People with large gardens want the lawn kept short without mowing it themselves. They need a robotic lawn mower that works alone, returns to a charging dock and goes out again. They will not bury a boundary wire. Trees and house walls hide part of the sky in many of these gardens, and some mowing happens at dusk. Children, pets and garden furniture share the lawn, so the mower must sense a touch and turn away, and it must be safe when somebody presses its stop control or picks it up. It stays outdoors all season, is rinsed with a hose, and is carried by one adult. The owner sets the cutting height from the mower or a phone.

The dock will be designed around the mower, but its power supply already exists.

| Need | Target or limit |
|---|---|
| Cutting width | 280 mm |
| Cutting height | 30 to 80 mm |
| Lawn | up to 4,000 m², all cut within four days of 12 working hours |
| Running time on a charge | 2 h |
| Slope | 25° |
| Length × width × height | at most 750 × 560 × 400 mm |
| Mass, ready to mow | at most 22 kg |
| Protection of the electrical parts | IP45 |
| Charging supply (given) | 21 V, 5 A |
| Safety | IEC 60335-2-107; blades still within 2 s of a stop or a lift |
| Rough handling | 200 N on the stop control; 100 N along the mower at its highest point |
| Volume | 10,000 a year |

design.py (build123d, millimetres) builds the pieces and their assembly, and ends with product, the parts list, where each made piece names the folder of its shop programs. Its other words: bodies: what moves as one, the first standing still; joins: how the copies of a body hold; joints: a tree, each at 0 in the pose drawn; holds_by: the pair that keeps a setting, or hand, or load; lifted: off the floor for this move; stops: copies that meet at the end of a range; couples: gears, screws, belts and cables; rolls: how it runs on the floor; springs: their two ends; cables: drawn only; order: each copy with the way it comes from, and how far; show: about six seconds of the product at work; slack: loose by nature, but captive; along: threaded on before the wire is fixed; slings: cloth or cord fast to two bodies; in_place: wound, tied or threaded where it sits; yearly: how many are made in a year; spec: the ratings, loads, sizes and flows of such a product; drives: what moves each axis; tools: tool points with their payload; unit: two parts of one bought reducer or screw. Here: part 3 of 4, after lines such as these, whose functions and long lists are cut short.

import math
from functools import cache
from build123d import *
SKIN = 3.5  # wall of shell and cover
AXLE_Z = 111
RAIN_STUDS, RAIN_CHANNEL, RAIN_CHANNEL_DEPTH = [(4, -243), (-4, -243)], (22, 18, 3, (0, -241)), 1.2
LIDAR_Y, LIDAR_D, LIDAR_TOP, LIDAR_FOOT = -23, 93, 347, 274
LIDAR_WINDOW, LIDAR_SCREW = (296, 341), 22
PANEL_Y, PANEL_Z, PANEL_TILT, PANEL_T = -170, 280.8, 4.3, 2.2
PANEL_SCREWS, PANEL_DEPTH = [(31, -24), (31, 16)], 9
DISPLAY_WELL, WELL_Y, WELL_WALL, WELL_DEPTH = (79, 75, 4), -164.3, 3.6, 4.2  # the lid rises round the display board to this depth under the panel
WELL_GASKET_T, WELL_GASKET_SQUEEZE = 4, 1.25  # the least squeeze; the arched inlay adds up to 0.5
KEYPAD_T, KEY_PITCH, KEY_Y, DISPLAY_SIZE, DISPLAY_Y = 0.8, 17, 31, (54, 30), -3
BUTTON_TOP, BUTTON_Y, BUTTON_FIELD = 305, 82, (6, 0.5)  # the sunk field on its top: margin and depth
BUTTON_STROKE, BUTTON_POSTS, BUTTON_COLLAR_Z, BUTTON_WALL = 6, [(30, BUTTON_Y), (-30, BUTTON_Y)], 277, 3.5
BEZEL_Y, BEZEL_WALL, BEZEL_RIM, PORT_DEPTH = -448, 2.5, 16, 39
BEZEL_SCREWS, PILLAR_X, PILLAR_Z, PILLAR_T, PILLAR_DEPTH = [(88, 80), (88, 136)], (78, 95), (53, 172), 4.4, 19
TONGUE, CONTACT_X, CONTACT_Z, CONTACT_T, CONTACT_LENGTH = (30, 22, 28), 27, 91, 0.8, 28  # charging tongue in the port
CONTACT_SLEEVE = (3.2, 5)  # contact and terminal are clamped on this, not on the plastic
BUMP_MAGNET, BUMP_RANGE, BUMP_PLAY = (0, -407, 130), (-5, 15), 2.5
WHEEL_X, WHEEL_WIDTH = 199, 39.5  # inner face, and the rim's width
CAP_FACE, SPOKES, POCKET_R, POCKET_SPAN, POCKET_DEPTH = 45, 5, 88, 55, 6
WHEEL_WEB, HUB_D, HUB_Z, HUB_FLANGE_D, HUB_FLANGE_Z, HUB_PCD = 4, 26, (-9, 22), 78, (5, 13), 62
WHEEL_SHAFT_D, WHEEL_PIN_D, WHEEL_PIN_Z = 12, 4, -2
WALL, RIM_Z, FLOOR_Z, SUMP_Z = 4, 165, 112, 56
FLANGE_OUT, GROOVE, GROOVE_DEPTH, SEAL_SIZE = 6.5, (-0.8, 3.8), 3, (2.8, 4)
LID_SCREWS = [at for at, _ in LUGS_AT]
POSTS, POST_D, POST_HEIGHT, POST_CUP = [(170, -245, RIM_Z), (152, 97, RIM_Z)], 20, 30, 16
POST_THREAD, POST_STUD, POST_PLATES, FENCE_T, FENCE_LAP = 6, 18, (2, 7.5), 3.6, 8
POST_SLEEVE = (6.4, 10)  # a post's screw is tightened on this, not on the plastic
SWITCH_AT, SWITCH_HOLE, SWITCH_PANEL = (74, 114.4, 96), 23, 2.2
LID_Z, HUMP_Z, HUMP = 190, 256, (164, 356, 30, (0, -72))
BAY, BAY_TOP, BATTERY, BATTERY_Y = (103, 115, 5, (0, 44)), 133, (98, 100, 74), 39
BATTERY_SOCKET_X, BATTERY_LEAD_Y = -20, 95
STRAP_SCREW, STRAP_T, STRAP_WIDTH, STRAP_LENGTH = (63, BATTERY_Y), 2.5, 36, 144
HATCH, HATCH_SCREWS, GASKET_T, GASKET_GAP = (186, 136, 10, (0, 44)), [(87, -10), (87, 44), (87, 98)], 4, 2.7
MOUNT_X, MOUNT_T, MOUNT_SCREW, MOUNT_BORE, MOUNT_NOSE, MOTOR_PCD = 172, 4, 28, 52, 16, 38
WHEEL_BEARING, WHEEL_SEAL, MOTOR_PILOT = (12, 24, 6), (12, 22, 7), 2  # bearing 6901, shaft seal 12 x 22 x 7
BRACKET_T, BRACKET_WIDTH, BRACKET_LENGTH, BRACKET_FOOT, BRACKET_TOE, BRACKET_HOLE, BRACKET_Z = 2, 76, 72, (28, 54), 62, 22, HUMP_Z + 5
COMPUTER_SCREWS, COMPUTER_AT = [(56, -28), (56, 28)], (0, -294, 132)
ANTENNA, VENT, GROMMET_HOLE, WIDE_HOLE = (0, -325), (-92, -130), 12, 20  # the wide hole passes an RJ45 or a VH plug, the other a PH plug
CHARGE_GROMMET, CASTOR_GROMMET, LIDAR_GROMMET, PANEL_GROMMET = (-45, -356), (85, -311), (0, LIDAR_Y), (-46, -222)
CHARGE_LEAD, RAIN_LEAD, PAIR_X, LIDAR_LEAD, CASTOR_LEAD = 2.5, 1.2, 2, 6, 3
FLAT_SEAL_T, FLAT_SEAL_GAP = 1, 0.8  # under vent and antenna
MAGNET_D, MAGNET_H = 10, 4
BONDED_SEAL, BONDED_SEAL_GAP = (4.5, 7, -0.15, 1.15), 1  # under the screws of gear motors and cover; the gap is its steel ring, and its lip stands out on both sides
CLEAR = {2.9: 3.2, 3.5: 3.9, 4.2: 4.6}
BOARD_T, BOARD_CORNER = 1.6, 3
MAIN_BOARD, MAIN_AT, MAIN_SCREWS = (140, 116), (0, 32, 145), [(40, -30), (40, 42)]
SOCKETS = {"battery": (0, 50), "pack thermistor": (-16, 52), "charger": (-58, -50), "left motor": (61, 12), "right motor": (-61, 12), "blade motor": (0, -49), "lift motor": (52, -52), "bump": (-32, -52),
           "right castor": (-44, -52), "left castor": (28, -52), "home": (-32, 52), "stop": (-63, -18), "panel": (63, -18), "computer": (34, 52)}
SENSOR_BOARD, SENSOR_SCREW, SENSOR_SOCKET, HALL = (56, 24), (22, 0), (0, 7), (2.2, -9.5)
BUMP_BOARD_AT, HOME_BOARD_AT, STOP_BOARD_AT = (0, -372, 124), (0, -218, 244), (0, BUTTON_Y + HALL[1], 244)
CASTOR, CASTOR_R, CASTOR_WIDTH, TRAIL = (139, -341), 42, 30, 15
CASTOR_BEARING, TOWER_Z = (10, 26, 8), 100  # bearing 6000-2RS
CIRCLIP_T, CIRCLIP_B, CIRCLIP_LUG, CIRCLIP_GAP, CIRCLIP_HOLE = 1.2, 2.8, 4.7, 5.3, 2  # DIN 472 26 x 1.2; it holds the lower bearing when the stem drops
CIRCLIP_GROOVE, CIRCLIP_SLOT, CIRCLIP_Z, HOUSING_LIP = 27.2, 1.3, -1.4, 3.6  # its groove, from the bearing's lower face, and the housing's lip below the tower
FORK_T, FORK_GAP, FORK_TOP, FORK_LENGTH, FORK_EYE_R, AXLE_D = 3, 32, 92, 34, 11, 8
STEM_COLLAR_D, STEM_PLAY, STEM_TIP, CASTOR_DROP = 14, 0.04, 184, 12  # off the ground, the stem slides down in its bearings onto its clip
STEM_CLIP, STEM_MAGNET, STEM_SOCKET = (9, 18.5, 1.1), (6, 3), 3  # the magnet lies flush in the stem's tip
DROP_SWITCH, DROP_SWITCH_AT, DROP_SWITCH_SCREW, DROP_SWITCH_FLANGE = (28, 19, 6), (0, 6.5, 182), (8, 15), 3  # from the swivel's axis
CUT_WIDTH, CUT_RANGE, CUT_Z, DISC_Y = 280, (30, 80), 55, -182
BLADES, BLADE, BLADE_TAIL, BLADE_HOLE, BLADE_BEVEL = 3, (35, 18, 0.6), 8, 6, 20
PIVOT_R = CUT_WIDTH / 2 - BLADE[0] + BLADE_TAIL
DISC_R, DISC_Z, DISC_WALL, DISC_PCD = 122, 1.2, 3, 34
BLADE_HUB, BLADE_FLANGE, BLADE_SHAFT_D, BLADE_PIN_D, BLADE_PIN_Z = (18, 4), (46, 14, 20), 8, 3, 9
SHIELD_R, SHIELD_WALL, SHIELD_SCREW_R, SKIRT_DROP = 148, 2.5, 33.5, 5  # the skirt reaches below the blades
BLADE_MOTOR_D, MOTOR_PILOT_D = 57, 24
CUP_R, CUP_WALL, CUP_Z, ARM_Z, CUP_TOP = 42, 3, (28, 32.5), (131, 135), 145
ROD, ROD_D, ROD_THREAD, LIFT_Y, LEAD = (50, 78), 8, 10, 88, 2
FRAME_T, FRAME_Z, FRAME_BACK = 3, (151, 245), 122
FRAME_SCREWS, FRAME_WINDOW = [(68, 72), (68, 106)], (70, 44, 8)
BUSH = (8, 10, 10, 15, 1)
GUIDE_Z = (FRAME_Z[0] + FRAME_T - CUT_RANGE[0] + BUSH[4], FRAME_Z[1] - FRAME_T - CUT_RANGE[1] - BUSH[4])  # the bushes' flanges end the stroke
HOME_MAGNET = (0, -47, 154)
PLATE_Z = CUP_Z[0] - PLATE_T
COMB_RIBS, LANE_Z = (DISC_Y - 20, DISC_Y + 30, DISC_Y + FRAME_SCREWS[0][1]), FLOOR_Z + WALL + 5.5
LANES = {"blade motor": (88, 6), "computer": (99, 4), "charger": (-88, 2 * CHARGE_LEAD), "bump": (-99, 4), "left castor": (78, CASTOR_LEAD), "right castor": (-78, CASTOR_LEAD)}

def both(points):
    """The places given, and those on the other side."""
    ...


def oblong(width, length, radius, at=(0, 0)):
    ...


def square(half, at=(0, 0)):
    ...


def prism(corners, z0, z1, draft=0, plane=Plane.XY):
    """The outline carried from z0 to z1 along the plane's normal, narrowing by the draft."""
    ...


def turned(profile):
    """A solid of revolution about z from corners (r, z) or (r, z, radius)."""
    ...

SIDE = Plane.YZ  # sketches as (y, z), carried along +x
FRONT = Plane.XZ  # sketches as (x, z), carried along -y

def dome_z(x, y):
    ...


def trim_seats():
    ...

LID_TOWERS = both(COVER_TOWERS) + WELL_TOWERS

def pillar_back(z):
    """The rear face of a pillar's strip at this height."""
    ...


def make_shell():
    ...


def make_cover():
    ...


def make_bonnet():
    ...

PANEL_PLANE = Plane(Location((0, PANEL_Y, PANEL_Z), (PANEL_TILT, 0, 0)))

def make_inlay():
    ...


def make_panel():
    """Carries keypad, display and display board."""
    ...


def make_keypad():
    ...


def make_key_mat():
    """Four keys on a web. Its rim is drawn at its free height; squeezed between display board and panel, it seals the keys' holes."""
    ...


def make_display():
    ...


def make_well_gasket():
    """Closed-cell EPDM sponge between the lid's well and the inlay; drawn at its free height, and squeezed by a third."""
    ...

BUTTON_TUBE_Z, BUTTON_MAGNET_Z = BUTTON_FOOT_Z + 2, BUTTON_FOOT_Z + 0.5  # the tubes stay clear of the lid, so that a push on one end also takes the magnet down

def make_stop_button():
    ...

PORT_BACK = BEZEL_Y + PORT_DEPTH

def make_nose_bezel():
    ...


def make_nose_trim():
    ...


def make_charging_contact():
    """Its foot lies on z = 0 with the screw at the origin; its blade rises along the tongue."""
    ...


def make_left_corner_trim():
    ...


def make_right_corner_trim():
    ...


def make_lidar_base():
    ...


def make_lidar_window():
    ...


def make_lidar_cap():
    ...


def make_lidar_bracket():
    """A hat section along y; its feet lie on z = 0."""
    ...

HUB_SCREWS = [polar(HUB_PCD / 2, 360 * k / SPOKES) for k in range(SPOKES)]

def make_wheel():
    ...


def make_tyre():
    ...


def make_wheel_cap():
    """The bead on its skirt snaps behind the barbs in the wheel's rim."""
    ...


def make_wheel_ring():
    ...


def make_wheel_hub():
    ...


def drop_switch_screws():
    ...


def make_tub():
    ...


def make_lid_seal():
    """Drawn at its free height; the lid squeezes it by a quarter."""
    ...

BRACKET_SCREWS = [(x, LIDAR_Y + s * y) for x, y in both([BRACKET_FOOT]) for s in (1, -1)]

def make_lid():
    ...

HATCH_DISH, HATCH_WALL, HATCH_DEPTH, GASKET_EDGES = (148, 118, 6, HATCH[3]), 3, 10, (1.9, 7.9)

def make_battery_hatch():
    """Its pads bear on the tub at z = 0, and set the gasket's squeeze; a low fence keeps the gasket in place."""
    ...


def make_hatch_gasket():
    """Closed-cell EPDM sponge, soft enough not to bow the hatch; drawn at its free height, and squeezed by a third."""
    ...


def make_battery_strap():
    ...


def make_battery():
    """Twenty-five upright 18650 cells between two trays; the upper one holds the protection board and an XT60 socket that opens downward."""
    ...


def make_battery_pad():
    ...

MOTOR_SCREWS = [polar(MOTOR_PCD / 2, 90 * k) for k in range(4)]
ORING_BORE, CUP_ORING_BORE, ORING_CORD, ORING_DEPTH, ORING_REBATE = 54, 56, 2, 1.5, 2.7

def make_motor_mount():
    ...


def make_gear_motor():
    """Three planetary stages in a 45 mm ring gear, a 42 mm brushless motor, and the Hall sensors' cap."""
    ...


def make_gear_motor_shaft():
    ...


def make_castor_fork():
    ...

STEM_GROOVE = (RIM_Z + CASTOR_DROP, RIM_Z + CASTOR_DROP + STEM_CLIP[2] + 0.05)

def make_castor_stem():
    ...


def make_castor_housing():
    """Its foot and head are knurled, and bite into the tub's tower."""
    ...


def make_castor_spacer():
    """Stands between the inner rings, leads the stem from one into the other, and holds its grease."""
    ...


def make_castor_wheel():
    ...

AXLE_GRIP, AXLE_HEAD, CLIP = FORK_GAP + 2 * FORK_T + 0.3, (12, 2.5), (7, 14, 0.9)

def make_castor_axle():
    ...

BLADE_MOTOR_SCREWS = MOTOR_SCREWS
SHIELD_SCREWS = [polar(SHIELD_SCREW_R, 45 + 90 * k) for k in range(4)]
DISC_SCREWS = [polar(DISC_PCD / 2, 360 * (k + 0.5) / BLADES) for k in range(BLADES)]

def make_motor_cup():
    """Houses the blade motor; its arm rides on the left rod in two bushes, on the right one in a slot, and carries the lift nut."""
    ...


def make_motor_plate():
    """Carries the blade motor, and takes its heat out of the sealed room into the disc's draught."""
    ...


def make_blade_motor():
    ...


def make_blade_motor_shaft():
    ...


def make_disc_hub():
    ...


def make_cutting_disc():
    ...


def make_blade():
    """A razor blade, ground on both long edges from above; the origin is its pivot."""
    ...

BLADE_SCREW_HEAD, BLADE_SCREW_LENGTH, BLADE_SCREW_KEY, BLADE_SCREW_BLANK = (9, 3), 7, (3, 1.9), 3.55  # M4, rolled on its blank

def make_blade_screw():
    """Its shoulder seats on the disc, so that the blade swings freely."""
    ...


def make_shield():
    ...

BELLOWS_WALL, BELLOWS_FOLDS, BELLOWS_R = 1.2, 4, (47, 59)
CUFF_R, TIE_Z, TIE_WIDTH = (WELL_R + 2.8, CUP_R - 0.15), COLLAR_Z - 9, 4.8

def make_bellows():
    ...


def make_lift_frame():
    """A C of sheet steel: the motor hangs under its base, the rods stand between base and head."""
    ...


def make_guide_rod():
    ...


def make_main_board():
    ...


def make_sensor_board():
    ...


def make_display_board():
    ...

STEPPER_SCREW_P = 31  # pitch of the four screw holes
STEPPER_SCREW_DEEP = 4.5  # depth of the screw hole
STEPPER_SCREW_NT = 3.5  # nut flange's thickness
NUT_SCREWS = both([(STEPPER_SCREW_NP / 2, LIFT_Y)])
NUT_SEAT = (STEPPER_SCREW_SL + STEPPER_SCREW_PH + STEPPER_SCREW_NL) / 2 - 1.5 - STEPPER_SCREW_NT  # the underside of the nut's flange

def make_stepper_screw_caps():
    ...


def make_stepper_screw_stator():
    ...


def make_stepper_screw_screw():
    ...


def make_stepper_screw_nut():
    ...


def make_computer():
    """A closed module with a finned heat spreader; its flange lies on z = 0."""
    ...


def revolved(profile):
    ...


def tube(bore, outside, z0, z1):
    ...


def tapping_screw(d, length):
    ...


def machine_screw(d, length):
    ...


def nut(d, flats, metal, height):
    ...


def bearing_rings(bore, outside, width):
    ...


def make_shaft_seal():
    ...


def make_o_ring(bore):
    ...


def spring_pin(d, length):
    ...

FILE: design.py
def make_clip(groove, outside, thickness):
    with BuildPart() as clip:
        with BuildSketch():
            Circle(outside / 2)
            Circle(groove / 2, mode=Mode.SUBTRACT)
            with Locations((outside / 2, 0)):
                Rectangle(outside, 0.83 * groove, mode=Mode.SUBTRACT)
        extrude(amount=thickness)
    return clip.part


def make_bearing_circlip():
    """Drawn sprung into its groove; it thins toward its lugs, which have holes for the pliers."""
    outer = CIRCLIP_GROOVE / 2
    reach, across = outer - CIRCLIP_LUG + CIRCLIP_HOLE, CIRCLIP_GAP / 2 + CIRCLIP_HOLE
    turn = math.asin(across / reach)
    with BuildPart() as ring:
        with BuildSketch() as flat:
            Circle(outer + CIRCLIP_B)
            with Locations((0, -0.2 * CIRCLIP_B)):
                Circle(outer - 0.8 * CIRCLIP_B, mode=Mode.SUBTRACT)
            with Locations(Rot(0, 0, math.degrees(turn))), Locations((-CIRCLIP_GAP / 4, -outer)):
                Rectangle(2 * CIRCLIP_HOLE + CIRCLIP_GAP / 2, 2 * CIRCLIP_LUG)
            mirror(about=Plane.YZ)
            Circle(outer, mode=Mode.INTERSECT)
            Rectangle(CIRCLIP_GAP, 2 * outer, align=(Align.CENTER, Align.MAX), mode=Mode.SUBTRACT)
            fillet(flat.vertices(), 0.2 * CIRCLIP_B)
            with Locations(both([(across, -reach * math.cos(turn))])):
                Circle(CIRCLIP_HOLE / 2, mode=Mode.SUBTRACT)
        extrude(amount=CIRCLIP_T)
    return ring.part


def make_bush():
    bore, outside, length, flange, t = BUSH
    return revolved([(bore / 2 + 0.01, t), (flange / 2, t), (flange / 2, 0), (outside / 2, 0), (outside / 2, t - length), (bore / 2 + 0.01, t - length)])


def make_grommet(hole, lead, places=((0, 0),)):
    """For a hole in the wall, whose upper face is z = 0; it grips a lead of this diameter at each place."""
    r = hole / 2
    # It is split to its bores and goes round a finished lead; the hole squeezes the split shut, which is not drawn
    with BuildPart() as grommet:
        add(turned([(0, 2.5), (r + 2.5, 2.5, 1), (r + 2.5, 0), (r, 0), (r - 0.04, -WALL), (r + 1.5, -WALL), (r, -WALL - 2.5), (0, -WALL - 2.5)]))
        with Locations(*places):
            Hole(lead / 2)
    return grommet.part


def make_castor_switch():
    """A potted Hall switch with a flange; its sensing edge lies on y = 0."""
    width, length, height = DROP_SWITCH
    with BuildPart() as switch:
        add([prism(oblong(width, length, 1.5, (0, length / 2)), 0, DROP_SWITCH_FLANGE), prism(oblong(width, length / 2, 1.5, (0, length / 4)), 0, height)])
        with Locations(both([DROP_SWITCH_SCREW])):
            Hole(CLEAR[2.9] / 2)
    return switch.part


SWITCH_BEZEL, SWITCH_DEPTH, SWITCH_TABS, ROCKER_R, ROCKER_TIP = (26, 2.2), 17, [(0, -3.5), (0, 3.5)], 9.6, 10


def make_main_switch():
    """Its bezel lies on its gasket at z = 0, and two sprung wings snap behind the wall."""
    r, grip = SWITCH_HOLE / 2 - 0.1, FLAT_SEAL_GAP + SWITCH_PANEL
    with BuildPart() as body:
        add(turned([(0, -SWITCH_DEPTH), (r, -SWITCH_DEPTH), (r, 0), (SWITCH_BEZEL[0] / 2, 0), (SWITCH_BEZEL[0] / 2, SWITCH_BEZEL[1], 1), (0, SWITCH_BEZEL[1])]))
        with PolarLocations(0, 2):
            add(prism([(r - 1, -grip - 0.05, 0), (r + 0.7, -grip - 0.05, 0), (r - 0.3, 1 - SWITCH_DEPTH, 0), (r - 1, 1 - SWITCH_DEPTH, 0)], -2.5, 2.5, plane=FRONT))
        Sphere(ROCKER_R + 0.1, mode=Mode.SUBTRACT)
        add([prism(oblong(6.3, 0.8, 0, at), 1 - SWITCH_DEPTH, -SWITCH_DEPTH - 8) for at in SWITCH_TABS])
    return body.part


def make_main_switch_rocker():
    face, rise = SWITCH_BEZEL[1] + 1, 2 * ROCKER_R * math.tan(math.radians(ROCKER_TIP))
    with BuildPart() as rocker:
        Sphere(ROCKER_R)
        add(prism([(-2 * ROCKER_R, -ROCKER_R / 2, 0), (2 * ROCKER_R, -ROCKER_R / 2, 0), (2 * ROCKER_R, face + rise, 0), (0, face, 0), (-2 * ROCKER_R, face + rise, 0)], -ROCKER_R - 1, ROCKER_R + 1, plane=SIDE), mode=Mode.INTERSECT)
    return rocker.part


def make_vent():
    r, grip = GROMMET_HOLE / 2, WALL + FLAT_SEAL_GAP
    return revolved([(0, 5), (r + 2.5, 5, 1.5), (r + 2.5, 0), (r - 0.05, 0), (r - 0.05, -grip), (r + 0.4, -grip), (r - 0.6, -grip - 3), (r - 1.6, -grip - 3), (r - 1.6, 2), (0, 2)])


def make_antenna():
    return revolved([(0, 20), (28, 20, 8), (32, 0), (GROMMET_HOLE / 2 - 0.05, 0), (GROMMET_HOLE / 2 - 0.05, -13), (0, -13)])


POST_RUBBER_Z = (POST_PLATES[0], POST_HEIGHT - POST_PLATES[1])


def make_post_foot():
    top, stud = POST_PLATES[0], POST_THREAD / 2
    return revolved([(0, top), (POST_D / 2, top), (POST_D / 2, 0), (stud, 0), (stud, -POST_STUD), (0, -POST_STUD)])


def make_post_rubber():
    z0, z1 = POST_RUBBER_Z
    return revolved([(0, z0), (POST_D / 2, z0), (POST_D / 2 - 2, (z0 + z1) / 2, 30), (POST_D / 2, z1), (0, z1)])


def make_post_head():
    z0, hole = POST_RUBBER_Z[1], POST_THREAD / 2
    return revolved([(0, z0), (POST_D / 2, z0), (POST_D / 2, POST_HEIGHT), (hole, POST_HEIGHT), (hole, z0 + 0.5), (0, z0 + 0.5)])


def make_ring_terminal():
    with BuildPart() as terminal:
        with BuildSketch():
            Circle(3.3)
            with Locations((0, 7)):
                Rectangle(4, 10)
            Circle(1.6, mode=Mode.SUBTRACT)
        extrude(amount=0.8)
    return terminal.part


def tie(bore):
    with BuildPart() as part:
        add(tube(bore, bore + 2.4, 0, TIE_WIDTH))
        with Locations((bore / 2 + 3, 0, TIE_WIDTH / 2)):
            Box(5, 6, TIE_WIDTH)
    return part.part


def make_rain_stud():
    return revolved([(0, 2.5), (1.27, 2.5, 1), (1.27, -9), (0, -9)])


def make_magnet(d, height):
    return revolved([(0, 0), (d / 2, 0), (d / 2, height), (0, height)])


# ---------------------------------------------------------------- assembly
SIDES = (1, -1)
SPOKE_ANGLE = {1: 3, -1: -3}
CUTTER = Location((0, DISC_Y, CUT_Z))
LIFT = Location((0, DISC_Y, 0))
STEPPER = LIFT * Location((0, LIFT_Y, FRAME_Z[0]), 180)
PANEL = PANEL_PLANE.location
OVER, REARWARD = Rot(180, 0, 0), Rot(-90, 0, 0)
SWITCH = Location(SWITCH_AT) * REARWARD
SPRING = {"wire": 0.9, "outer": 12.5, "coils": 11, "free": 60, "fitted": BUTTON_TOP - BUTTON_WALL - HUMP_Z}


def down(at, z):
    """The place of a screw that goes in from above."""
    return Location((at[0], at[1], z))


def up(at, z):
    return down(at, z) * OVER


def outward(side, x):
    return Location((side * x, 0, AXLE_Z), (0, 90 * side, 0)) * Rot(0, 0, 90 * side)


def on_wheel(side):
    return outward(side, WHEEL_X) * Rot(0, 0, SPOKE_ANGLE[side])


def on_mount(side):
    return outward(side, MOUNT_X)


def on_castor(side):
    return Location((side * CASTOR[0], CASTOR[1], 0))


def on_axle(side, x):
    return on_castor(side) * Location((side * x, TRAIL, CASTOR_R), (0, 90 * side, 0))


def on_contact(side):
    return Location((side * CONTACT_X, PORT_BACK, CONTACT_Z), (90, 0, 0)) * Rot(0, 0, 90 + 90 * side)


def on_blade(k):
    return CUTTER * Rot(0, 0, 360 * k / BLADES) * Pos(PIVOT_R, 0, 0)


def make_button_spring():
    return tube(SPRING["outer"] - 2 * SPRING["wire"], SPRING["outer"], 0, SPRING["fitted"])


SENSOR_PLACES = [Location(BUMP_BOARD_AT), Location(HOME_BOARD_AT, (0, 180, 0)), Location(STOP_BOARD_AT, (180, 0, 0))]
BEARING_PLACES = [on_castor(s) * Pos(0, 0, z) for s in SIDES for z in (TOWER_Z, RIM_Z - CASTOR_BEARING[2])]

if __name__ == "__main__":
    wheel, tyre, cap, ring, hub, mount = make_wheel(), make_tyre(), make_wheel_cap(), make_wheel_ring(), make_wheel_hub(), make_motor_mount()
    fork, stem, castor_wheel, axle = make_castor_fork(), make_castor_stem(), make_castor_wheel(), make_castor_axle()
    blade, blade_screw, bush, magnet, sensor_board = make_blade(), make_blade_screw(), make_bush(), make_magnet(MAGNET_D, MAGNET_H), make_sensor_board()
    wheel_inner, wheel_outer = bearing_rings(*WHEEL_BEARING)
    castor_inner, castor_outer = bearing_rings(*CASTOR_BEARING)
    long_screw, housing_screw, trim_screw, board_screw = tapping_screw(4.2, 16), tapping_screw(4.2, 13), tapping_screw(3.5, 13), tapping_screw(2.9, 9.5)
    m3x6, m3x10, m4x8, m4x10, m5x10 = machine_screw(3, 6), machine_screw(3, 10), machine_screw(4, 8), machine_screw(4, 10), machine_screw(5, 10)
    assembly = Compound(children=[
        Location() * make_tub(),  # Tub-1
        Pos(0, 0, RIM_Z - GROOVE_DEPTH) * make_lid_seal(),  # Lid seal-1
        Location() * make_lid(),  # Lid-1
        *[up(at, RIM_Z - WALL) * long_screw for at in both(LID_SCREWS)],  # Lid screw
        down(CHARGE_GROMMET, FLOOR_Z + WALL) * make_grommet(WIDE_HOLE, CHARGE_LEAD, both([(PAIR_X, 0)])),  # Charge grommet-1
        *[down(at, FLOOR_Z + WALL) * make_grommet(GROMMET_HOLE, CASTOR_LEAD) for at in both([CASTOR_GROMMET])],  # Castor grommet
        down(LIDAR_GROMMET, HUMP_Z) * make_grommet(WIDE_HOLE, LIDAR_LEAD),  # Lidar grommet-1
        down(PANEL_GROMMET, HUMP_Z) * make_grommet(GROMMET_HOLE, RAIN_LEAD, both([(PAIR_X, 0)])),  # Panel grommet-1
        SWITCH * tube(SWITCH_HOLE - 0.2, SWITCH_BEZEL[0], 0, FLAT_SEAL_T),  # Switch gasket-1
        SWITCH * Pos(0, 0, FLAT_SEAL_GAP) * make_main_switch(),  # Main switch-1
        SWITCH * Location((0, 0, FLAT_SEAL_GAP), (ROCKER_TIP, 0, 0)) * make_main_switch_rocker(),  # Main switch rocker-1
        down(VENT, LID_Z) * tube(GROMMET_HOLE, 17, 0, FLAT_SEAL_T),  # Vent gasket-1
        down(VENT, LID_Z + FLAT_SEAL_GAP) * make_vent(),  # Vent-1
        Location() * make_shell(),  # Shell-1
        Location() * make_nose_bezel(),  # Nose bezel-1
        Location() * make_nose_trim(),  # Nose trim-1
        Location() * make_left_corner_trim(),  # Left corner trim-1
        Location() * make_right_corner_trim(),  # Right corner trim-1
        *[Pos(x, pillar_back(z + 3), z) * REARWARD * trim_screw for x, z in both(BEZEL_SCREWS)],  # Bezel screw
        *[on_contact(s) * make_charging_contact() for s in SIDES],  # Charging contact
        *[on_contact(s) * tube(*CONTACT_SLEEVE, -BEZEL_WALL, 0) for s in SIDES],  # Contact sleeve
        *[on_contact(s) * Pos(0, 0, CONTACT_T) * m3x10 for s in SIDES],  # Contact screw
        *[on_contact(s) * Pos(0, 0, -BEZEL_WALL) * OVER * Rot(0, 0, 270 - 90 * s) * make_ring_terminal() for s in SIDES],  # Ring terminal
        *[on_contact(s) * Pos(0, 0, -BEZEL_WALL - 0.8) * OVER * nut(3, 5.5, 2.4, 4) for s in SIDES],  # Contact nut
        *[Location(at) * make_post_foot() for at in both(POSTS)],  # Post foot
        *[Location(at) * make_post_rubber() for at in both(POSTS)],  # Post rubber
        *[Location(at) * make_post_head() for at in both(POSTS)],  # Post head
        *[up(at, RIM_Z - WALL) * nut(POST_THREAD, 10, 5.2, 7) for at in both(POSTS)],  # Post nut
        *[down(at, RIM_Z + POST_HEIGHT) * tube(*POST_SLEEVE, 0, SKIN) for at in both(POSTS)],  # Post sleeve
        *[down(at, RIM_Z + POST_HEIGHT + SKIN) * machine_screw(POST_THREAD, 10) for at in both(POSTS)],  # Post screw
        Location() * make_cover(),  # Cover-1
        Location() * make_bonnet(),  # Bonnet-1
        Location() * make_inlay(),  # Inlay-1
        *[up(at, z - SKIN) * trim_screw for at, z in trim_seats()],  # Trim screw
        *[up(at, z - WALL) * tube(*BONDED_SEAL) for *at, z in LID_TOWERS],  # Sealing washer
        *[up(at, z - WALL - BONDED_SEAL_GAP) * long_screw for *at, z in LID_TOWERS],  # Cover screw
        *[down(at, dome_z(*at) - RAIN_CHANNEL_DEPTH) * make_rain_stud() for at in RAIN_STUDS],  # Rain stud
        PANEL * Pos(0, WELL_Y - PANEL_Y - 0.3, -WELL_DEPTH - WELL_GASKET_SQUEEZE) * make_well_gasket(),  # Well gasket-1

        PANEL * make_panel(),  # Panel-1
        PANEL * Pos(0, 0, PANEL_T - KEYPAD_T) * make_keypad(),  # Keypad-1
        PANEL * make_key_mat(),  # Key mat-1
        PANEL * make_display(),  # Display-1
        PANEL * Pos(0, 0, -PANEL_DEPTH - BOARD_T) * make_display_board(),  # Display board-1
        *[PANEL * up(at, -PANEL_DEPTH - BOARD_T) * board_screw for at in both(PANEL_SCREWS)],  # Display screw
        Location() * make_stop_button(),  # Stop button-1
        *[down(at, HUMP_Z) * make_button_spring() for at in BUTTON_POSTS],  # Button spring
        Location(BUMP_MAGNET, (90, 0, 0)) * magnet,  # Magnet-1
        Pos(0, BUTTON_Y, BUTTON_MAGNET_Z) * magnet,  # Magnet-2
        CUTTER * Location(HOME_MAGNET) * OVER * magnet,  # Magnet-3
        Pos(0, LIDAR_Y, BRACKET_Z) * make_lidar_bracket(),  # Lidar bracket-1
        Pos(0, LIDAR_Y, LIDAR_FOOT) * make_lidar_base(),  # Lidar base-1
        Pos(0, LIDAR_Y, LIDAR_FOOT) * make_lidar_window(),  # Lidar window-1
        Pos(0, LIDAR_Y, LIDAR_FOOT) * make_lidar_cap(),  # Lidar cap-1
        *[up(at, LIDAR_FOOT - BRACKET_T) * m4x10 for at in square(LIDAR_SCREW, (0, LIDAR_Y))],  # Lidar screw
        *[down(at, BRACKET_Z + BRACKET_T) * housing_screw for at in BRACKET_SCREWS],  # Bracket screw
        Location(COMPUTER_AT) * make_computer(),  # Computer-1
        *[Location(COMPUTER_AT) * down(at, 2) * trim_screw for at in both(COMPUTER_SCREWS)],  # Computer screw
        down(ANTENNA, LID_Z) * tube(GROMMET_HOLE, 40, 0, FLAT_SEAL_T),  # Antenna gasket-1
        down(ANTENNA, LID_Z + FLAT_SEAL_GAP) * make_antenna(),  # Antenna-1
        up(ANTENNA, LID_Z - WALL) * nut(12, 17, 4, 4),  # Antenna nut-1
        Location(MAIN_AT) * make_main_board(),  # Main board-1
        *[Location(MAIN_AT) * down(at, BOARD_T) * board_screw for at in both(MAIN_SCREWS)],  # Board screw
        *[place * sensor_board for place in SENSOR_PLACES],  # Sensor board
        *[place * down(at, BOARD_T) * board_screw for place in SENSOR_PLACES for at in both([SENSOR_SCREW])],  # Sensor screw
        Pos(0, BATTERY_Y, SUMP_Z) * make_battery(),  # Battery-1
        Pos(0, BATTERY_Y, SUMP_Z + BATTERY[2]) * make_battery_pad(),  # Battery pad-1
        Pos(0, BATTERY_Y, SUMP_Z - STRAP_T) * make_battery_strap(),  # Battery strap-1
        *[up(at, SUMP_Z - STRAP_T) * housing_screw for at in both([STRAP_SCREW])],  # Strap screw
        Pos(0, 0, SUMP_Z) * make_battery_hatch(),  # Battery hatch-1
        Pos(0, 0, SUMP_Z - GASKET_GAP) * make_hatch_gasket(),  # Hatch gasket-1
        *[up(at, SUMP_Z - GASKET_GAP - HATCH_WALL) * long_screw for at in both(HATCH_SCREWS)],  # Hatch screw
        *[on_mount(s) * mount for s in SIDES],  # Motor mount
        *[on_mount(s) * Pos(0, 0, ORING_DEPTH / 2) * make_o_ring(ORING_BORE) for s in SIDES],  # Mount O-ring
        *[on_mount(s) * Pos(0, 0, MOTOR_PILOT) * wheel_outer for s in SIDES],  # Wheel bearing outer
        *[on_mount(s) * Pos(0, 0, MOTOR_PILOT) * wheel_inner for s in SIDES],  # Wheel bearing inner
        *[on_mount(s) * Pos(0, 0, MOUNT_NOSE - WHEEL_SEAL[2]) * make_shaft_seal() for s in SIDES],  # Shaft seal
        *[on_mount(s) * make_gear_motor() for s in SIDES],  # Gear motor
        *[on_mount(s) * Rot(0, 0, SPOKE_ANGLE[s]) * make_gear_motor_shaft() for s in SIDES],  # Gear motor shaft
        *[on_mount(s) * down(at, MOUNT_T) * tube(*BONDED_SEAL) for s in SIDES for at in MOTOR_SCREWS],  # Bonded seal
        *[on_mount(s) * down(at, MOUNT_T + BONDED_SEAL_GAP) * m4x10 for s in SIDES for at in MOTOR_SCREWS],  # Gear motor screw
        *[on_mount(s) * down(at, MOUNT_T) * long_screw for s in SIDES for at in square(MOUNT_SCREW)],  # Mount screw
        *[on_wheel(s) * hub for s in SIDES],  # Wheel hub
        *[on_wheel(s) * Location((0, 0, WHEEL_PIN_Z), (0, 90, 0)) * spring_pin(WHEEL_PIN_D, HUB_D) for s in SIDES],  # Wheel pin
        *[on_wheel(s) * wheel for s in SIDES],  # Wheel
        *[on_wheel(s) * tyre for s in SIDES],  # Tyre
        *[on_wheel(s) * down(at, HUB_FLANGE_Z[1] + WHEEL_WEB) * m5x10 for s in SIDES for at in HUB_SCREWS],  # Wheel screw
        *[on_wheel(s) * cap for s in SIDES],  # Wheel cap
        *[on_wheel(s) * ring for s in SIDES],  # Wheel ring
        *[on_castor(s) * Pos(0, 0, TOWER_Z) * make_castor_housing() for s in SIDES],  # Castor housing
        *[place * castor_outer for place in BEARING_PLACES],  # Castor bearing outer
        *[place * castor_inner for place in BEARING_PLACES],  # Castor bearing inner
        *[on_castor(s) * Pos(0, 0, TOWER_Z + CIRCLIP_Z) * make_bearing_circlip() for s in SIDES],  # Bearing circlip
        *[on_castor(s) * Pos(0, 0, TOWER_Z + CASTOR_BEARING[2]) * make_castor_spacer() for s in SIDES],  # Castor spacer
        *[on_castor(s) * stem for s in SIDES],  # Castor stem
        *[on_castor(s) * fork for s in SIDES],  # Castor fork
        *[on_castor(s) * Location((0, 0, STEM_GROOVE[0]), 90) * make_clip(*STEM_CLIP) for s in SIDES],  # Stem clip
        *[on_castor(s) * Pos(0, 0, STEM_TIP - STEM_SOCKET) * make_magnet(*STEM_MAGNET) for s in SIDES],  # Stem magnet
        *[on_castor(s) * Pos(*DROP_SWITCH_AT) * make_castor_switch() for s in SIDES],  # Castor switch
        *[down(at, DROP_SWITCH_AT[2] + DROP_SWITCH_FLANGE) * board_screw for at in both(drop_switch_screws())],  # Castor switch screw
        *[on_axle(s, 0) * castor_wheel for s in SIDES],  # Castor wheel
        *[on_axle(s, FORK_GAP / 2 + FORK_T) * axle for s in SIDES],  # Castor axle
        *[on_axle(s, FORK_GAP / 2 + FORK_T - AXLE_GRIP - CLIP[2]) * make_clip(*CLIP) for s in SIDES],  # Axle clip
        LIFT * make_lift_frame(),  # Lift frame-1
        *[LIFT * down(at, FRAME_Z[0] + FRAME_T) * long_screw for at in both(FRAME_SCREWS)],  # Frame screw
        *[LIFT * down(at, FRAME_Z[0] + FRAME_T) * make_guide_rod() for at in both([ROD])],  # Guide rod
        *[LIFT * place * m4x10 for at in both([ROD]) for place in (up(at, FRAME_Z[0]), down(at, FRAME_Z[1]))],  # Rod screw
        STEPPER * make_stepper_screw_caps(),  # Lift motor-1
        STEPPER * make_stepper_screw_stator(),  # Lift motor stator-1
        STEPPER * make_stepper_screw_screw(),  # Lead screw-1
        *[LIFT * down(at, FRAME_Z[0] + FRAME_T) * m3x6 for at in square(STEPPER_SCREW_P / 2, (0, LIFT_Y))],  # Lift motor screw
        CUTTER * Pos(0, LIFT_Y, ARM_Z[1] - NUT_SEAT) * make_stepper_screw_nut(),  # Lead nut-1
        *[CUTTER * down(at, ARM_Z[1] + STEPPER_SCREW_NT) * board_screw for at in NUT_SCREWS],  # Nut screw
        CUTTER * make_motor_cup(),  # Motor cup-1
        *[CUTTER * place * bush for place in (up(ROD, GUIDE_Z[0]), down(ROD, GUIDE_Z[1]))],  # Bush
        LIFT * make_bellows(),  # Bellows-1
        LIFT * Pos(0, 0, TIE_Z) * tie(2 * (CUFF_R[0] + BELLOWS_WALL) - 0.3),  # Collar tie-1
        CUTTER * Pos(0, 0, CUP_Z[0] + ORING_REBATE / 2) * make_o_ring(BLADE_MOTOR_D - ORING_CORD + ORING_DEPTH),  # Cup O-ring-1
        CUTTER * Pos(0, 0, PLATE_Z) * make_motor_plate(),  # Motor plate-1
        CUTTER * Pos(0, 0, CUP_Z[0]) * make_blade_motor(),  # Blade motor-1
        CUTTER * make_blade_motor_shaft(),  # Blade motor shaft-1
        *[CUTTER * up(at, PLATE_Z) * m4x10 for at in BLADE_MOTOR_SCREWS],  # Blade motor screw
        CUTTER * make_shield(),  # Shield-1
        *[CUTTER * up(at, PLATE_Z - SHIELD_WALL) * tapping_screw(3.5, 16) for at in SHIELD_SCREWS],  # Shield screw
        CUTTER * make_disc_hub(),  # Disc hub-1
        CUTTER * Location((0, 0, BLADE_PIN_Z), (0, 90, 0)) * spring_pin(BLADE_PIN_D, BLADE_HUB[0] - 2),  # Disc pin-1
        CUTTER * make_cutting_disc(),  # Cutting disc-1
        *[CUTTER * up(at, BLADE_FLANGE[1] - DISC_WALL) * m4x8 for at in DISC_SCREWS],  # Disc screw
        *[on_blade(k) * up((0, 0), DISC_Z) * tube(4, 5, -8, 0) for k in range(BLADES)],  # Blade insert
        *[on_blade(k) * blade for k in range(BLADES)],  # Blade
        *[on_blade(k) * blade_screw for k in range(BLADES)],  # Blade screw
    ])


def copies(name, last, first=1):
    return [f"{name}-{k}" for k in range(first, last + 1)]


def made(name, material, finish, **more):
    return {name: {"folder": name.lower().replace(" ", "_"), "material": material, "finish": finish, **more}}


def bought(what, *names, **more):
    return {name: {"bought": what, **more} for name in names}


def tapped(places, d, pitch, z0, z1, male=False):
    return [{"male": male, "d": d, "pitch": pitch, "from": [*at, z0], "to": [*at, z1]} for at in places]


def put(names, way, travel):
    return {"put": [names] if isinstance(names, str) else names, "from": way, "travel": travel}


def group(name, first, *steps):
    return {"group": name, "steps": [{"put": [first] if isinstance(first, str) else first}, *steps]}


ABOVE, BELOW, AHEAD, BEHIND = [0, 0, 1], [0, 0, -1], [0, -1, 0], [0, 1, 0]
PANEL_OUT, PANEL_IN = list(PANEL_PLANE.z_dir), list(-PANEL_PLANE.z_dir)
HANDS = list(zip((1, 2), SIDES, ("left", "right")))
GLOSS, ORANGE, DARK, BLACK = "#222423 plastic", "#f27a21 plastic", "#3a3c3e plastic", "#1b1b1b plastic"
GEAR_MOTOR = "brushless planetary gear motor 45 mm, 18 V 40 W, 76:1, 45 rpm, 6.5 N m, Hall sensors, two 6001 bearings"
BLADE_MOTOR = "brushless motor 57 mm, 18 V 120 W, 2800 rpm, 0.4 N m, Hall sensors, thermistor, two 608 bearings, sealed shaft"
LIFT_MOTOR = "lead screw stepper motor 17 x 34, Tr8 x 2, 100 long"
LIDAR = "3D lidar 360 degrees, 12 V 8 W, IP67, Ethernet"
CASTOR_BALLS = "deep groove ball bearing 6000-2RS, 10 x 26 x 8"
GROMMET, RUBBER = "split sealing grommet for a 4 mm panel", {"material": "rubber EPDM", "finish": "black rubber", "grams": 1}
POST = "rubber buffer mount 20 x 30 M6, waisted, stud 18 mm and tapped hole"
MAIN_SWITCH = "sealed round rocker switch IP65, hole 23, on-off, 25 A 24 V DC"


def castor_steps(n, s, hand):
    return [put(f"Castor housing-{n}", BELOW, 70), put([f"Castor bearing outer-{2 * n - 1}", f"Castor bearing inner-{2 * n - 1}"], BELOW, 20), put(f"Bearing circlip-{n}", BELOW, 10),
            put(f"Castor spacer-{n}", ABOVE, 70), put([f"Castor bearing outer-{2 * n}", f"Castor bearing inner-{2 * n}"], ABOVE, 20),
            group(f"{hand} castor", f"Castor fork-{n}", put(f"Castor stem-{n}", ABOVE, 10), put(f"Stem magnet-{n}", ABOVE, 10), put(f"Castor wheel-{n}", BELOW, 60), put(f"Castor axle-{n}", [s, 0, 0], 50), put(f"Axle clip-{n}", [0, 0, s], 20)),
            put(f"@{hand} castor", BELOW, 100), put(f"Stem clip-{n}", AHEAD, 20), put(f"Castor switch-{n}", ABOVE, 20), put(copies("Castor switch screw", 2 * n, 2 * n - 1), ABOVE, 20)]


def drive_steps(n, s, hand):
    out, inward = [s, 0, 0], [-s, 0, 0]
    return [group(f"{hand} drive", f"Motor mount-{n}", put([f"Wheel bearing outer-{n}", f"Wheel bearing inner-{n}"], inward, 20), put([f"Gear motor-{n}", f"Gear motor shaft-{n}"], inward, 60),
                  put(copies("Bonded seal", 4 * n, 4 * n - 3), out, 30), put(copies("Gear motor screw", 4 * n, 4 * n - 3), out, 30), put(f"Shaft seal-{n}", out, 50), put(f"Mount O-ring-{n}", inward, 120)),
            put(f"@{hand} drive", out, 125), put(copies("Mount screw", 4 * n, 4 * n - 3), out, 30), put(f"Wheel hub-{n}", out, 40),
            put(f"Wheel pin-{n}", list((on_wheel(s) * Pos(1, 0, 0)).position - on_wheel(s).position), 30)]


def wheel_steps(n, s, hand):
    out = [s, 0, 0]
    return [group(f"{hand} wheel", f"Wheel-{n}", {"put": [f"Tyre-{n}"], "in_place": "poured"}), put(f"@{hand} wheel", out, 60), put(copies("Wheel screw", SPOKES * n, SPOKES * (n - 1) + 1), out, 40),
            group(f"{hand} cap", f"Wheel cap-{n}", put(f"Wheel ring-{n}", out, 10)), put(f"@{hand} cap", out, 30)]


def socket(name, aside=0, rise=12):
    return ["chassis", [MAIN_AT[0] + SOCKETS[name][0] + aside, MAIN_AT[1] + SOCKETS[name][1], MAIN_AT[2] + rise], BELOW]


def via(*point, on="chassis"):
    return [on, list(point[:3]), list(point[3:])]


def computer(x, y, *way):
    return via(COMPUTER_AT[0] + x, COMPUTER_AT[1] + y, COMPUTER_AT[2] + 11, *way)


def lane(name, aside=0):
    return [via(LANES[name][0] + aside, y, LANE_Z, *BEHIND) for y in COMB_RIBS]


def battery_lead(out, x):
    """From the pack's socket round a service loop, and up through the slot in the bay's ceiling at x."""
    y = BATTERY_LEAD_Y
    return [via(BATTERY_SOCKET_X - out, y - 1, 114, *BELOW), via(BATTERY_SOCKET_X - out, y - 1, 92, *BELOW), via(1, y, 70 - out, 1, 0, 0), via(22 + out, y, 92, *ABOVE), via(x, y, BAY_TOP - 1, *ABOVE), via(x, y, BAY_TOP + 6, *ABOVE)]


def switch_tab(k, *way):
    return via(*(SWITCH * Pos(*SWITCH_TABS[k], -SWITCH_DEPTH - 7)).position, *way)


def cable(d, colour, *through):
    return {"d": d, "finish": f"{colour} rubber", "through": list(through)}


product = {
    "name": "Lidar robot lawn mower, 280 mm cut",
    "yearly": 10000,
    "pieces": {
        **made("Shell", "ASA", GLOSS), **made("Cover", "ASA", GLOSS), **made("Bonnet", "ASA", GLOSS), **made("Inlay", "ASA", "#141618 plastic"),
        **made("Nose bezel", "ASA", BLACK), **made("Nose trim", "ASA", ORANGE), **made("Left corner trim", "ASA", ORANGE), **made("Right corner trim", "ASA", ORANGE),
        **made("Panel", "ASA", ORANGE), **made("Keypad", "PC", DARK), **made("Key mat", "silicone", "light grey rubber"), **made("Stop button", "ASA", "#e5322d plastic"),
        **made("Button spring", "stainless steel 304", "stainless steel"), **made("Charging contact", "phosphor bronze", "nickel"), **made("Lidar bracket", "aluminium 5052-H32", "aluminium"),
        **made("Tub", "PP-GF30", DARK), **made("Lid", "PP-GF30", DARK), **made("Lid seal", "silicone", "white rubber"), **made("Battery hatch", "PP-GF30", DARK),
        # The foam of gaskets and pad is closed-cell EPDM sponge
        **made("Hatch gasket", "foam", "black foam"), **made("Well gasket", "foam", "black foam"), **made("Battery strap", "galvanised steel DX51D", "zinc steel"), **made("Battery pad", "foam", "dark grey foam"),
        **made("Motor mount", "aluminium A380", "aluminium"), **made("Wheel hub", "sintered steel", "zinc steel"), **made("Wheel", "PP-GF30", BLACK), **made("Tyre", "TPE", "black rubber"),
        **made("Wheel cap", "ASA", GLOSS), **made("Wheel ring", "ASA", ORANGE),
        **made("Castor fork", "stainless steel 304", "stainless steel"), **made("Castor stem", "stainless steel 304", "stainless steel"),
        **made("Castor housing", "stainless steel 304", "stainless steel"), **made("Castor spacer", "stainless steel 304", "stainless steel"), **made("Castor wheel", "PA6", DARK), **made("Castor axle", "stainless steel 304", "stainless steel"),
        **made("Lift frame", "galvanised steel DX51D", "zinc steel"), **made("Guide rod", "stainless steel 303", "stainless steel"), **made("Motor cup", "PA6-GF30", BLACK), **made("Bellows", "rubber EPDM", "black rubber"),
        **made("Motor plate", "aluminium 5052-H32", "aluminium"), **made("Shield", "PP-GF30", DARK), **made("Disc hub", "aluminium 6061-T6", "aluminium"), **made("Cutting disc", "PA6-GF30", BLACK), **made("Blade", "stainless steel 420", "stainless steel"),
        **made("Blade screw", "stainless steel 304", "stainless steel", threads=tapped([(0, 0)], 4, 0.7, DISC_Z + 0.7, DISC_Z + BLADE_SCREW_LENGTH, True)),
        **made("Main board", "FR4", "green plastic"), **made("Sensor board", "FR4", "green plastic"), **made("Display board", "FR4", "green plastic"),
        # A bought unit is drawn by its outside and given its main material only; its grams are estimates
        **bought(GEAR_MOTOR, "Gear motor", material="steel", finish="steel", grams=1140, threads=tapped(MOTOR_SCREWS, 4, 0.7, 0, -9)),
        **bought(GEAR_MOTOR, "Gear motor shaft", material="stainless steel 420", finish="stainless steel", grams=60),
        **bought(BLADE_MOTOR, "Blade motor", material="aluminium", finish="aluminium", grams=960, threads=tapped(BLADE_MOTOR_SCREWS, 4, 0.7, 0, 9)),
        **bought(BLADE_MOTOR, "Blade motor shaft", material="stainless steel 420", finish="stainless steel", grams=17),
        **bought(LIFT_MOTOR, "Lift motor", material="die-cast aluminium", finish="aluminium", grams=54, threads=tapped(square(STEPPER_SCREW_P / 2), 3, 0.5, 0, -STEPPER_SCREW_DEEP)),
        **bought(LIFT_MOTOR, "Lift motor stator", material="laminated steel", finish="black paint", grams=160),
        **bought(LIFT_MOTOR, "Lead screw", material="stainless steel 304", finish="stainless steel", grams=35, threads=tapped([(0, 0)], 8, LEAD, 3, 100, True)),
        **bought(LIFT_MOTOR, "Lead nut", material="brass", finish="brass", grams=14, threads=tapped([(0, 0)], 8, LEAD, NUT_SEAT - 10, NUT_SEAT + 5)),
        **bought(LIDAR, "Lidar base", material="aluminium", finish="chrome", grams=380, threads=tapped(square(LIDAR_SCREW), 4, 0.7, 0, 9)),
        **bought(LIDAR, "Lidar window", material="PC", finish="#14234d plastic", grams=350), **bought(LIDAR, "Lidar cap", material="aluminium", finish="#dfe2e6 paint", grams=90),
        **bought("lithium-ion battery pack 5S5P 18650, 18 V 12.5 Ah, with protection board, thermistor and fuse", "Battery", material="steel", finish="#2f6fd0 plastic", grams=1500),
        **bought("navigation computer module 12 V 10 W with RTK receiver, Wi-Fi and Bluetooth, on a heat sink", "Computer", material="aluminium", finish="black paint", grams=260),
        **bought("multi-band GNSS antenna, M12 stud mount, IP67", "Antenna", material="ASA", finish="white plastic", grams=110, threads=tapped([(0, 0)], 12, 1, 0, -13, True)),
        **bought("panel nut M12x1", "Antenna nut", material="brass", finish="nickel", grams=4, threads=tapped([(0, 0)], 12, 1, 0, 4)),
        **bought("LCD module 128 x 64, I2C, 3.3 V", "Display", material="glass", finish="#4b5254 plastic", grams=16),
        **bought(POST, "Post foot", material="stainless steel 304", finish="stainless steel", grams=9, threads=tapped([(0, 0)], POST_THREAD, 1, 0, -POST_STUD, True)),
        **bought(POST, "Post rubber", material="rubber NR", finish="black rubber", grams=6),
        **bought(POST, "Post head", material="stainless steel 304", finish="stainless steel", grams=17, threads=tapped([(0, 0)], POST_THREAD, 1, POST_HEIGHT, POST_RUBBER_Z[1] + 0.5)),
        **bought(f"{GROMMET}, hole {WIDE_HOLE}, two wires {CHARGE_LEAD}", "Charge grommet", **{**RUBBER, "grams": 3}), **bought(f"{GROMMET}, hole {WIDE_HOLE}, cable {LIDAR_LEAD}", "Lidar grommet", **{**RUBBER, "grams": 3}),
        **bought(f"{GROMMET}, hole {GROMMET_HOLE}, two wires {RAIN_LEAD}", "Panel grommet", **RUBBER), **bought(f"{GROMMET}, hole {GROMMET_HOLE}, cable {CASTOR_LEAD}", "Castor grommet", **RUBBER),
        **bought(MAIN_SWITCH, "Main switch", material="PA6", finish="black plastic", grams=6), **bought(MAIN_SWITCH, "Main switch rocker", material="PC", finish="red plastic", grams=2),
        **bought("flat gasket 23 x 26 x 1, EPDM", "Switch gasket", **{**RUBBER, "grams": 0.2}),
        **bought("potted Hall switch IP67, flange 28 x 19, 3.3 V, either pole, on at 5 mT, off at 3 mT, open collector", "Castor switch", material="PA6", finish="black plastic", grams=4),
        # A bonded seal's steel ring carries the screw's load; it is drawn as one rubber ring
        **bought("bonded seal M4, 4.5 x 7 x 1, stainless ring with NBR lip", "Bonded seal", "Sealing washer", material="rubber NBR", finish="black rubber", grams=0.2),
        **bought("flat gasket 12 x 17 x 1, EPDM", "Vent gasket", **{**RUBBER, "grams": 0.1}), **bought("flat gasket 12 x 40 x 1, EPDM", "Antenna gasket", **RUBBER),
        **bought("snap-in membrane vent for a 12 mm hole", "Vent", material="PA6", finish="grey plastic", grams=1),
        **bought("rain sensor electrode pin 2.5 x 11.5, knurled", "Rain stud", material="stainless steel 316", finish="stainless steel", grams=0.5),
        **bought("ring terminal M3, 1.5 mm2", "Ring terminal", material="copper", finish="tin", grams=0.4),
        **bought("round spacer M3 x 2.5, bore 3.2, outside 5, nickel-plated brass", "Contact sleeve", material="brass", finish="nickel", grams=0.25),
        **bought("round spacer M6 x 3.5, bore 6.4, outside 10, nickel-plated brass", "Post sleeve", material="brass", finish="nickel", grams=1.4),
        **bought("cable tie 4.8 x 370", "Collar tie", material="PA6", finish="black plastic", grams=2),
        **bought("flanged plain bush 8 x 10 x 10, flange 15, plastic", "Bush", material="acetal (POM)", finish="beige plastic", grams=0.6),
        **bought("rotary shaft seal 12 x 22 x 7, type A, nbr", "Shaft seal", material="rubber NBR", finish="black rubber", grams=5),
        **bought("spring pin ISO 8752 4 x 26", "Wheel pin", material="stainless spring steel 301", finish="stainless steel", grams=1.5),
        **bought("spring pin ISO 8752 3 x 16", "Disc pin", material="stainless spring steel 301", finish="stainless steel", grams=0.6),
        **bought("BEARING 6901", "Wheel bearing outer", "Wheel bearing inner"),
        **bought(CASTOR_BALLS, "Castor bearing outer", material="steel", finish="steel", grams=13), **bought(CASTOR_BALLS, "Castor bearing inner", material="steel", finish="steel", grams=6),
        **bought(f"ORING {ORING_BORE}x{ORING_CORD}", "Mount O-ring"), **bought(f"ORING {CUP_ORING_BORE}x{ORING_CORD}", "Cup O-ring"), **bought(f"MAGNET {MAGNET_D}x{MAGNET_H}", "Magnet"), **bought("INSERT M4x8", "Blade insert"), **bought("DIN6799 7", "Axle clip", finish="stainless steel"),
        **bought("bore circlip DIN 472 26 x 1.2, groove 27.2 x 1.3", "Bearing circlip", material="stainless spring steel 301", finish="stainless steel", grams=1.6),
        **bought(f"DIN6799 {STEM_CLIP[0]}", "Stem clip", finish="stainless steel"), **bought(f"MAGNET {STEM_MAGNET[0]}x{STEM_MAGNET[1]}", "Stem magnet"),
        **bought("TAPPING 4.2x16", "Lid screw", "Cover screw", "Hatch screw", "Mount screw", "Frame screw", finish="stainless steel"),
        **bought("TAPPING 4.2x13", "Bracket screw", "Strap screw", finish="stainless steel"),
        **bought("TAPPING 3.5x13", "Bezel screw", "Computer screw", "Trim screw", finish="stainless steel"), **bought("TAPPING 3.5x16", "Shield screw", finish="stainless steel"),
        **bought("TAPPING 2.9x9.5", "Display screw", "Board screw", "Sensor screw", "Nut screw", "Castor switch screw", finish="stainless steel"),
        # These machine screws, and the blade screws, have a locking patch on the thread that is not drawn
        **bought("ISO7045 M3x6", "Lift motor screw", finish="stainless steel"), **bought("ISO7045 M3x10", "Contact screw", finish="stainless steel"),
        **bought("ISO7045 M4x8", "Disc screw", finish="stainless steel"), **bought("ISO7045 M6x10", "Post screw", finish="stainless steel"), **bought("ISO7045 M5x10", "Wheel screw", finish="stainless steel"),
        **bought("ISO7045 M4x10", "Lidar screw", "Gear motor screw", "Rod screw", "Blade motor screw", finish="stainless steel"),
        **bought("ISO10511 M3", "Contact nut", finish="stainless steel"), **bought("ISO7040 M6", "Post nut", finish="stainless steel"),
    },
    "bodies": {
        "chassis": ["Tub-1"],
        "shell": ["Shell-1", "Nose bezel-1", "Nose trim-1", "Left corner trim-1", "Right corner trim-1", "Magnet-1", *copies("Post head", 4), *copies("Post sleeve", 4), *copies("Post screw", 4), *copies("Bezel screw", 4),
                  *(c for name in ("Charging contact", "Contact sleeve", "Contact screw", "Ring terminal", "Contact nut") for c in copies(name, 2))],
        "stop button": ["Stop button-1", "Magnet-2"],
        "rocker": ["Main switch rocker-1"],
        **{f"{hand} wheel": [f"{name}-{n}" for name in ("Gear motor shaft", "Wheel bearing inner", "Wheel hub", "Wheel pin", "Wheel", "Tyre", "Wheel cap", "Wheel ring")]
           + copies("Wheel screw", SPOKES * n, SPOKES * (n - 1) + 1) for n, _, hand in HANDS},
        **{f"{hand} inner rings": [f"Castor spacer-{n}", *copies("Castor bearing inner", 2 * n, 2 * n - 1)] for n, _, hand in HANDS},
        **{f"{hand} castor": [f"{name}-{n}" for name in ("Castor stem", "Castor fork", "Stem clip", "Stem magnet", "Castor axle", "Axle clip")] for n, _, hand in HANDS},
        **{f"{hand} castor wheel": [f"Castor wheel-{n}"] for n, _, hand in HANDS},
        "lead screw": ["Lead screw-1"],
        "cutter": ["Motor cup-1", "Cup O-ring-1", "Lead nut-1", "Magnet-3", "Blade motor-1", "Motor plate-1", "Shield-1", *copies("Nut screw", 2), *copies("Bush", 2), *copies("Blade motor screw", 4), *copies("Shield screw", 4)],
        "disc": ["Blade motor shaft-1", "Disc hub-1", "Disc pin-1", "Cutting disc-1", *(c for name in ("Disc screw", "Blade insert", "Blade screw") for c in copies(name, BLADES))],
        **{f"blade {k + 1}": [f"Blade-{k + 1}"] for k in range(BLADES)},
    },
    "joins": [
        ["Nose trim-1", "Nose bezel-1", "weld"], ["Left corner trim-1", "Shell-1", "glue"], ["Right corner trim-1", "Shell-1", "glue"],
        ["Panel-1", "Inlay-1", "glue"], ["Keypad-1", "Panel-1", "glue"], ["Display-1", "Panel-1", "glue"], ["Display-1", "Keypad-1", "glue"], ["Battery pad-1", "Battery-1", "glue"], ["Well gasket-1", "Inlay-1", "glue"],
        ["Magnet-1", "Nose bezel-1", "glue"], ["Magnet-2", "Stop button-1", "glue"], ["Magnet-3", "Motor cup-1", "glue"],
        ["Vent-1", "Lid-1", "snap"], ["Charge grommet-1", "Tub-1", "snap"], ["Lidar grommet-1", "Lid-1", "snap"], ["Panel grommet-1", "Lid-1", "snap"], ["Main switch-1", "Tub-1", "snap"],
        *([c, "Tub-1", "snap"] for c in copies("Castor grommet", 2)),
        ["Collar tie-1", "Bellows-1", "tie"], ["Bellows-1", "Tub-1", "press"], ["Disc pin-1", "Disc hub-1", "press"], ["Disc pin-1", "Blade motor shaft-1", "press"],
        *([c, "Cover-1", "press"] for c in copies("Rain stud", 2)), *([c, "Motor cup-1", "press"] for c in copies("Bush", 2)),
        # The knurled blade inserts are pushed in hot
        *([c, "Cutting disc-1", "press"] for c in copies("Blade insert", BLADES)), *([c, "Tub-1", "press"] for c in copies("Castor housing", 2)),
        *([c, f"Castor housing-{k // 2 + 1}", "press"] for k, c in enumerate(copies("Castor bearing outer", 4))),
        # A wheel bearing's inner ring is a push fit on its shaft, so that the motor can be drawn out
        *([f"{a}-{n}", f"{b}-{n}", how] for n in (1, 2) for a, b, how in (
            ("Wheel bearing outer", "Motor mount", "press"), ("Wheel bearing inner", "Gear motor shaft", "press"), ("Shaft seal", "Motor mount", "press"), ("Wheel pin", "Wheel hub", "press"), ("Wheel pin", "Gear motor shaft", "press"),
            ("Tyre", "Wheel", "overmould"), ("Wheel cap", "Wheel", "snap"), ("Wheel ring", "Wheel cap", "weld"), ("Castor stem", "Castor fork", "weld"), ("Axle clip", "Castor axle", "snap"),
            ("Bearing circlip", "Castor housing", "snap"), ("Stem clip", "Castor stem", "snap"), ("Stem magnet", "Castor stem", "glue"))),
    ],
    "joints": [
        *({"name": f"{hand} wheel", "type": "hinge", "on": "chassis", "moves": f"{hand} wheel", "at": [s * WHEEL_X, 0, AXLE_Z], "axis": [1, 0, 0]} for _, s, hand in HANDS),
        *({"name": f"{hand} swivel", "type": "hinge", "on": "chassis", "moves": f"{hand} inner rings", "at": [s * CASTOR[0], CASTOR[1], TOWER_Z], "axis": ABOVE} for _, s, hand in HANDS),
        *({"name": f"{hand} drop", "type": "slide", "on": f"{hand} inner rings", "moves": f"{hand} castor", "at": [s * CASTOR[0], CASTOR[1], TOWER_Z], "axis": ABOVE, "range": [-CASTOR_DROP, 0],
           "holds_by": "load", "lifted": True} for _, s, hand in HANDS),
        *({"name": f"{hand} castor wheel", "type": "hinge", "on": f"{hand} castor", "moves": f"{hand} castor wheel", "at": list(on_axle(s, 0).position), "axis": [1, 0, 0]} for _, s, hand in HANDS),
        {"name": "lift", "type": "slide", "on": "chassis", "moves": "cutter", "at": [ROD[0], DISC_Y + ROD[1], CUT_Z + ARM_Z[0]], "axis": ABOVE, "range": [z - CUT_Z for z in CUT_RANGE]},
        {"name": "lead screw", "type": "hinge", "on": "chassis", "moves": "lead screw", "at": [0, DISC_Y + LIFT_Y, FRAME_Z[0]], "axis": ABOVE},
        {"name": "disc", "type": "hinge", "on": "cutter", "moves": "disc", "at": [0, DISC_Y, CUT_Z + CUP_Z[0]], "axis": ABOVE},
        *({"name": f"blade {k + 1}", "type": "hinge", "on": "disc", "moves": f"blade {k + 1}", "at": list(on_blade(k).position), "axis": ABOVE, "slack": True} for k in range(BLADES)),
        # The shell floats on four rubber posts between four fences; its side play and its yaw are left out
        {"name": "bump", "type": "slide", "on": "chassis", "moves": "shell", "at": [0, POSTS[0][1], RIM_Z + POST_HEIGHT], "axis": BEHIND, "range": list(BUMP_RANGE)},
        {"name": "stop", "type": "slide", "on": "chassis", "moves": "stop button", "at": [0, BUTTON_Y, BUTTON_COLLAR_Z], "axis": ABOVE, "range": [-BUTTON_STROKE, 0]},
        {"name": "main switch", "type": "hinge", "on": "chassis", "moves": "rocker", "at": list((SWITCH * Pos(0, 0, FLAT_SEAL_GAP)).position), "axis": [1, 0, 0], "range": [-2 * ROCKER_TIP, 0],
         "holds_by": ["Main switch-1", "Main switch rocker-1"]},
    ],
    "stops": [
        {"joint": "lift", "at": CUT_RANGE[0] - CUT_Z, "between": ["Bush-1", "Lift frame-1"]}, {"joint": "lift", "at": CUT_RANGE[1] - CUT_Z, "between": ["Bush-2", "Lift frame-1"]},
        *({"joint": f"{hand} drop", "at": 0, "between": [f"Castor stem-{n}", f"Castor bearing inner-{2 * n - 1}"]} for n, _, hand in HANDS),
        *({"joint": f"{hand} drop", "at": -CASTOR_DROP, "between": [f"Stem clip-{n}", f"Castor bearing inner-{2 * n}"]} for n, _, hand in HANDS),
        *({"joint": "bump", "at": end, "between": ["Shell-1", "Tub-1"]} for end in BUMP_RANGE),
        {"joint": "stop", "at": 0, "between": ["Stop button-1", "Cover-1"]}, {"joint": "stop", "at": -BUTTON_STROKE, "between": ["Stop button-1", "Lid-1"]},
    ],
    "couples": [{"follows": "lead screw", "drive": "lift", "ratio": -360 / LEAD, "between": ["Lead screw-1", "Lead nut-1"], "unit": True}],
    "springs": [
        *({"copy": f"Button spring-{k + 1}", "from": ["chassis", [*at, HUMP_Z]], "to": ["stop button", [*at, BUTTON_TOP - BUTTON_WALL]]} for k, at in enumerate(BUTTON_POSTS)),
        *({"copy": f"Post rubber-{k + 1}", "from": ["chassis", [x, y, z + POST_RUBBER_Z[0]]], "to": ["shell", [x, y, z + POST_RUBBER_Z[1]]]} for k, (x, y, z) in enumerate(both(POSTS))),
    ],
    "slings": [["Bellows-1", "chassis", "cutter"]],  # a boot that follows the lift and carries no load
    "drives": [
        *({"joint": f"{hand} wheel", "by": [f"Gear motor-{n}", f"Gear motor shaft-{n}"], "rated": 6.5, "peak": 12, "speed": 270} for n, _, hand in HANDS),
        {"joint": "lift", "by": ["Lift motor-1", "Lead screw-1"], "rated": 100, "peak": 120, "speed": 5},
        {"joint": "disc", "by": ["Blade motor-1", "Blade motor shaft-1"], "rated": 0.4, "peak": 0.47, "speed": 16800},
    ],
    "tools": [{"on": "Cutting disc-1", "at": [0, DISC_Y, CUT_Z], "payload_kg": 0}],
    "rolls": {"along": AHEAD, "wheels": [*([f"{hand} wheel", f"Tyre-{n}"] for n, _, hand in HANDS), *([f"{hand} castor wheel", f"Castor wheel-{n}"] for n, _, hand in HANDS)]},

    # Rails. VBAT: battery, 15 to 21 V, through the main switch in its plus lead and a 20 A fuse on the main board; switched off, nothing draws on the pack.
    # Charge: 21 V 5 A from the nose contacts, through an 8 A fuse, two transistors back to back and a shunt. The controller reads the dock's voltage, the current and the pack's thermistor, and switches the charge.
    # +12V, 2 A, from a step-down converter that the controller switches: computer and lidar. +3V3, 0.5 A, from a second one: controller, Hall sensors and, behind a fuse, the panel.
    # Left and right gear motor (3 A, limited to 6.25 A) and blade motor (7 A, limited to 8.3 A): a three-phase driver each, on a rail that the stop circuit switches.
    # Phases and Hall sensors share an 8-core cable; the blade motor's has two more for its thermistor. Lift stepper (1.3 A): a stepper driver, 4 cores.
    # Stop and bump boards: two linear Hall channels each, 4 cores; home board: one, 3 cores. The controller learns the levels of bump and home at rest.
    # Either stop channel latches, cuts the three motor rails, brakes the motors and disables the lift, without the controller; a key then arms it again.
    # It also trips if a core opens, or if the magnet is missing or reversed: its north pole faces the board.
    # Lift sensor: a Hall switch at each castor's stem, 3 cores. Both castors down trip the same latches, and the controller stops for one that stays down. The inertial sensor tells of tilt.
    # The display and the rain studs go to the display board, and that to the main board. The computer takes 12 V and a serial line from the main board, the lidar by Ethernet with power, and the antenna by coax.
    # The five leads to the lid are 650 long, so that the top lies beside the mower while they are plugged; their tied spare loops are not drawn
    # A lead's cores are drawn as one round, and its plugs are not drawn
    "cables": [
        cable(3.5, "black", *battery_lead(-2, 0), via(30, 96, 184, 0.1, -0.1, 1), via(14, 86, 202, -1, -0.5, 0), via(-4, 79, 182, 0, 0.1, -1), socket("battery", -3.6)),
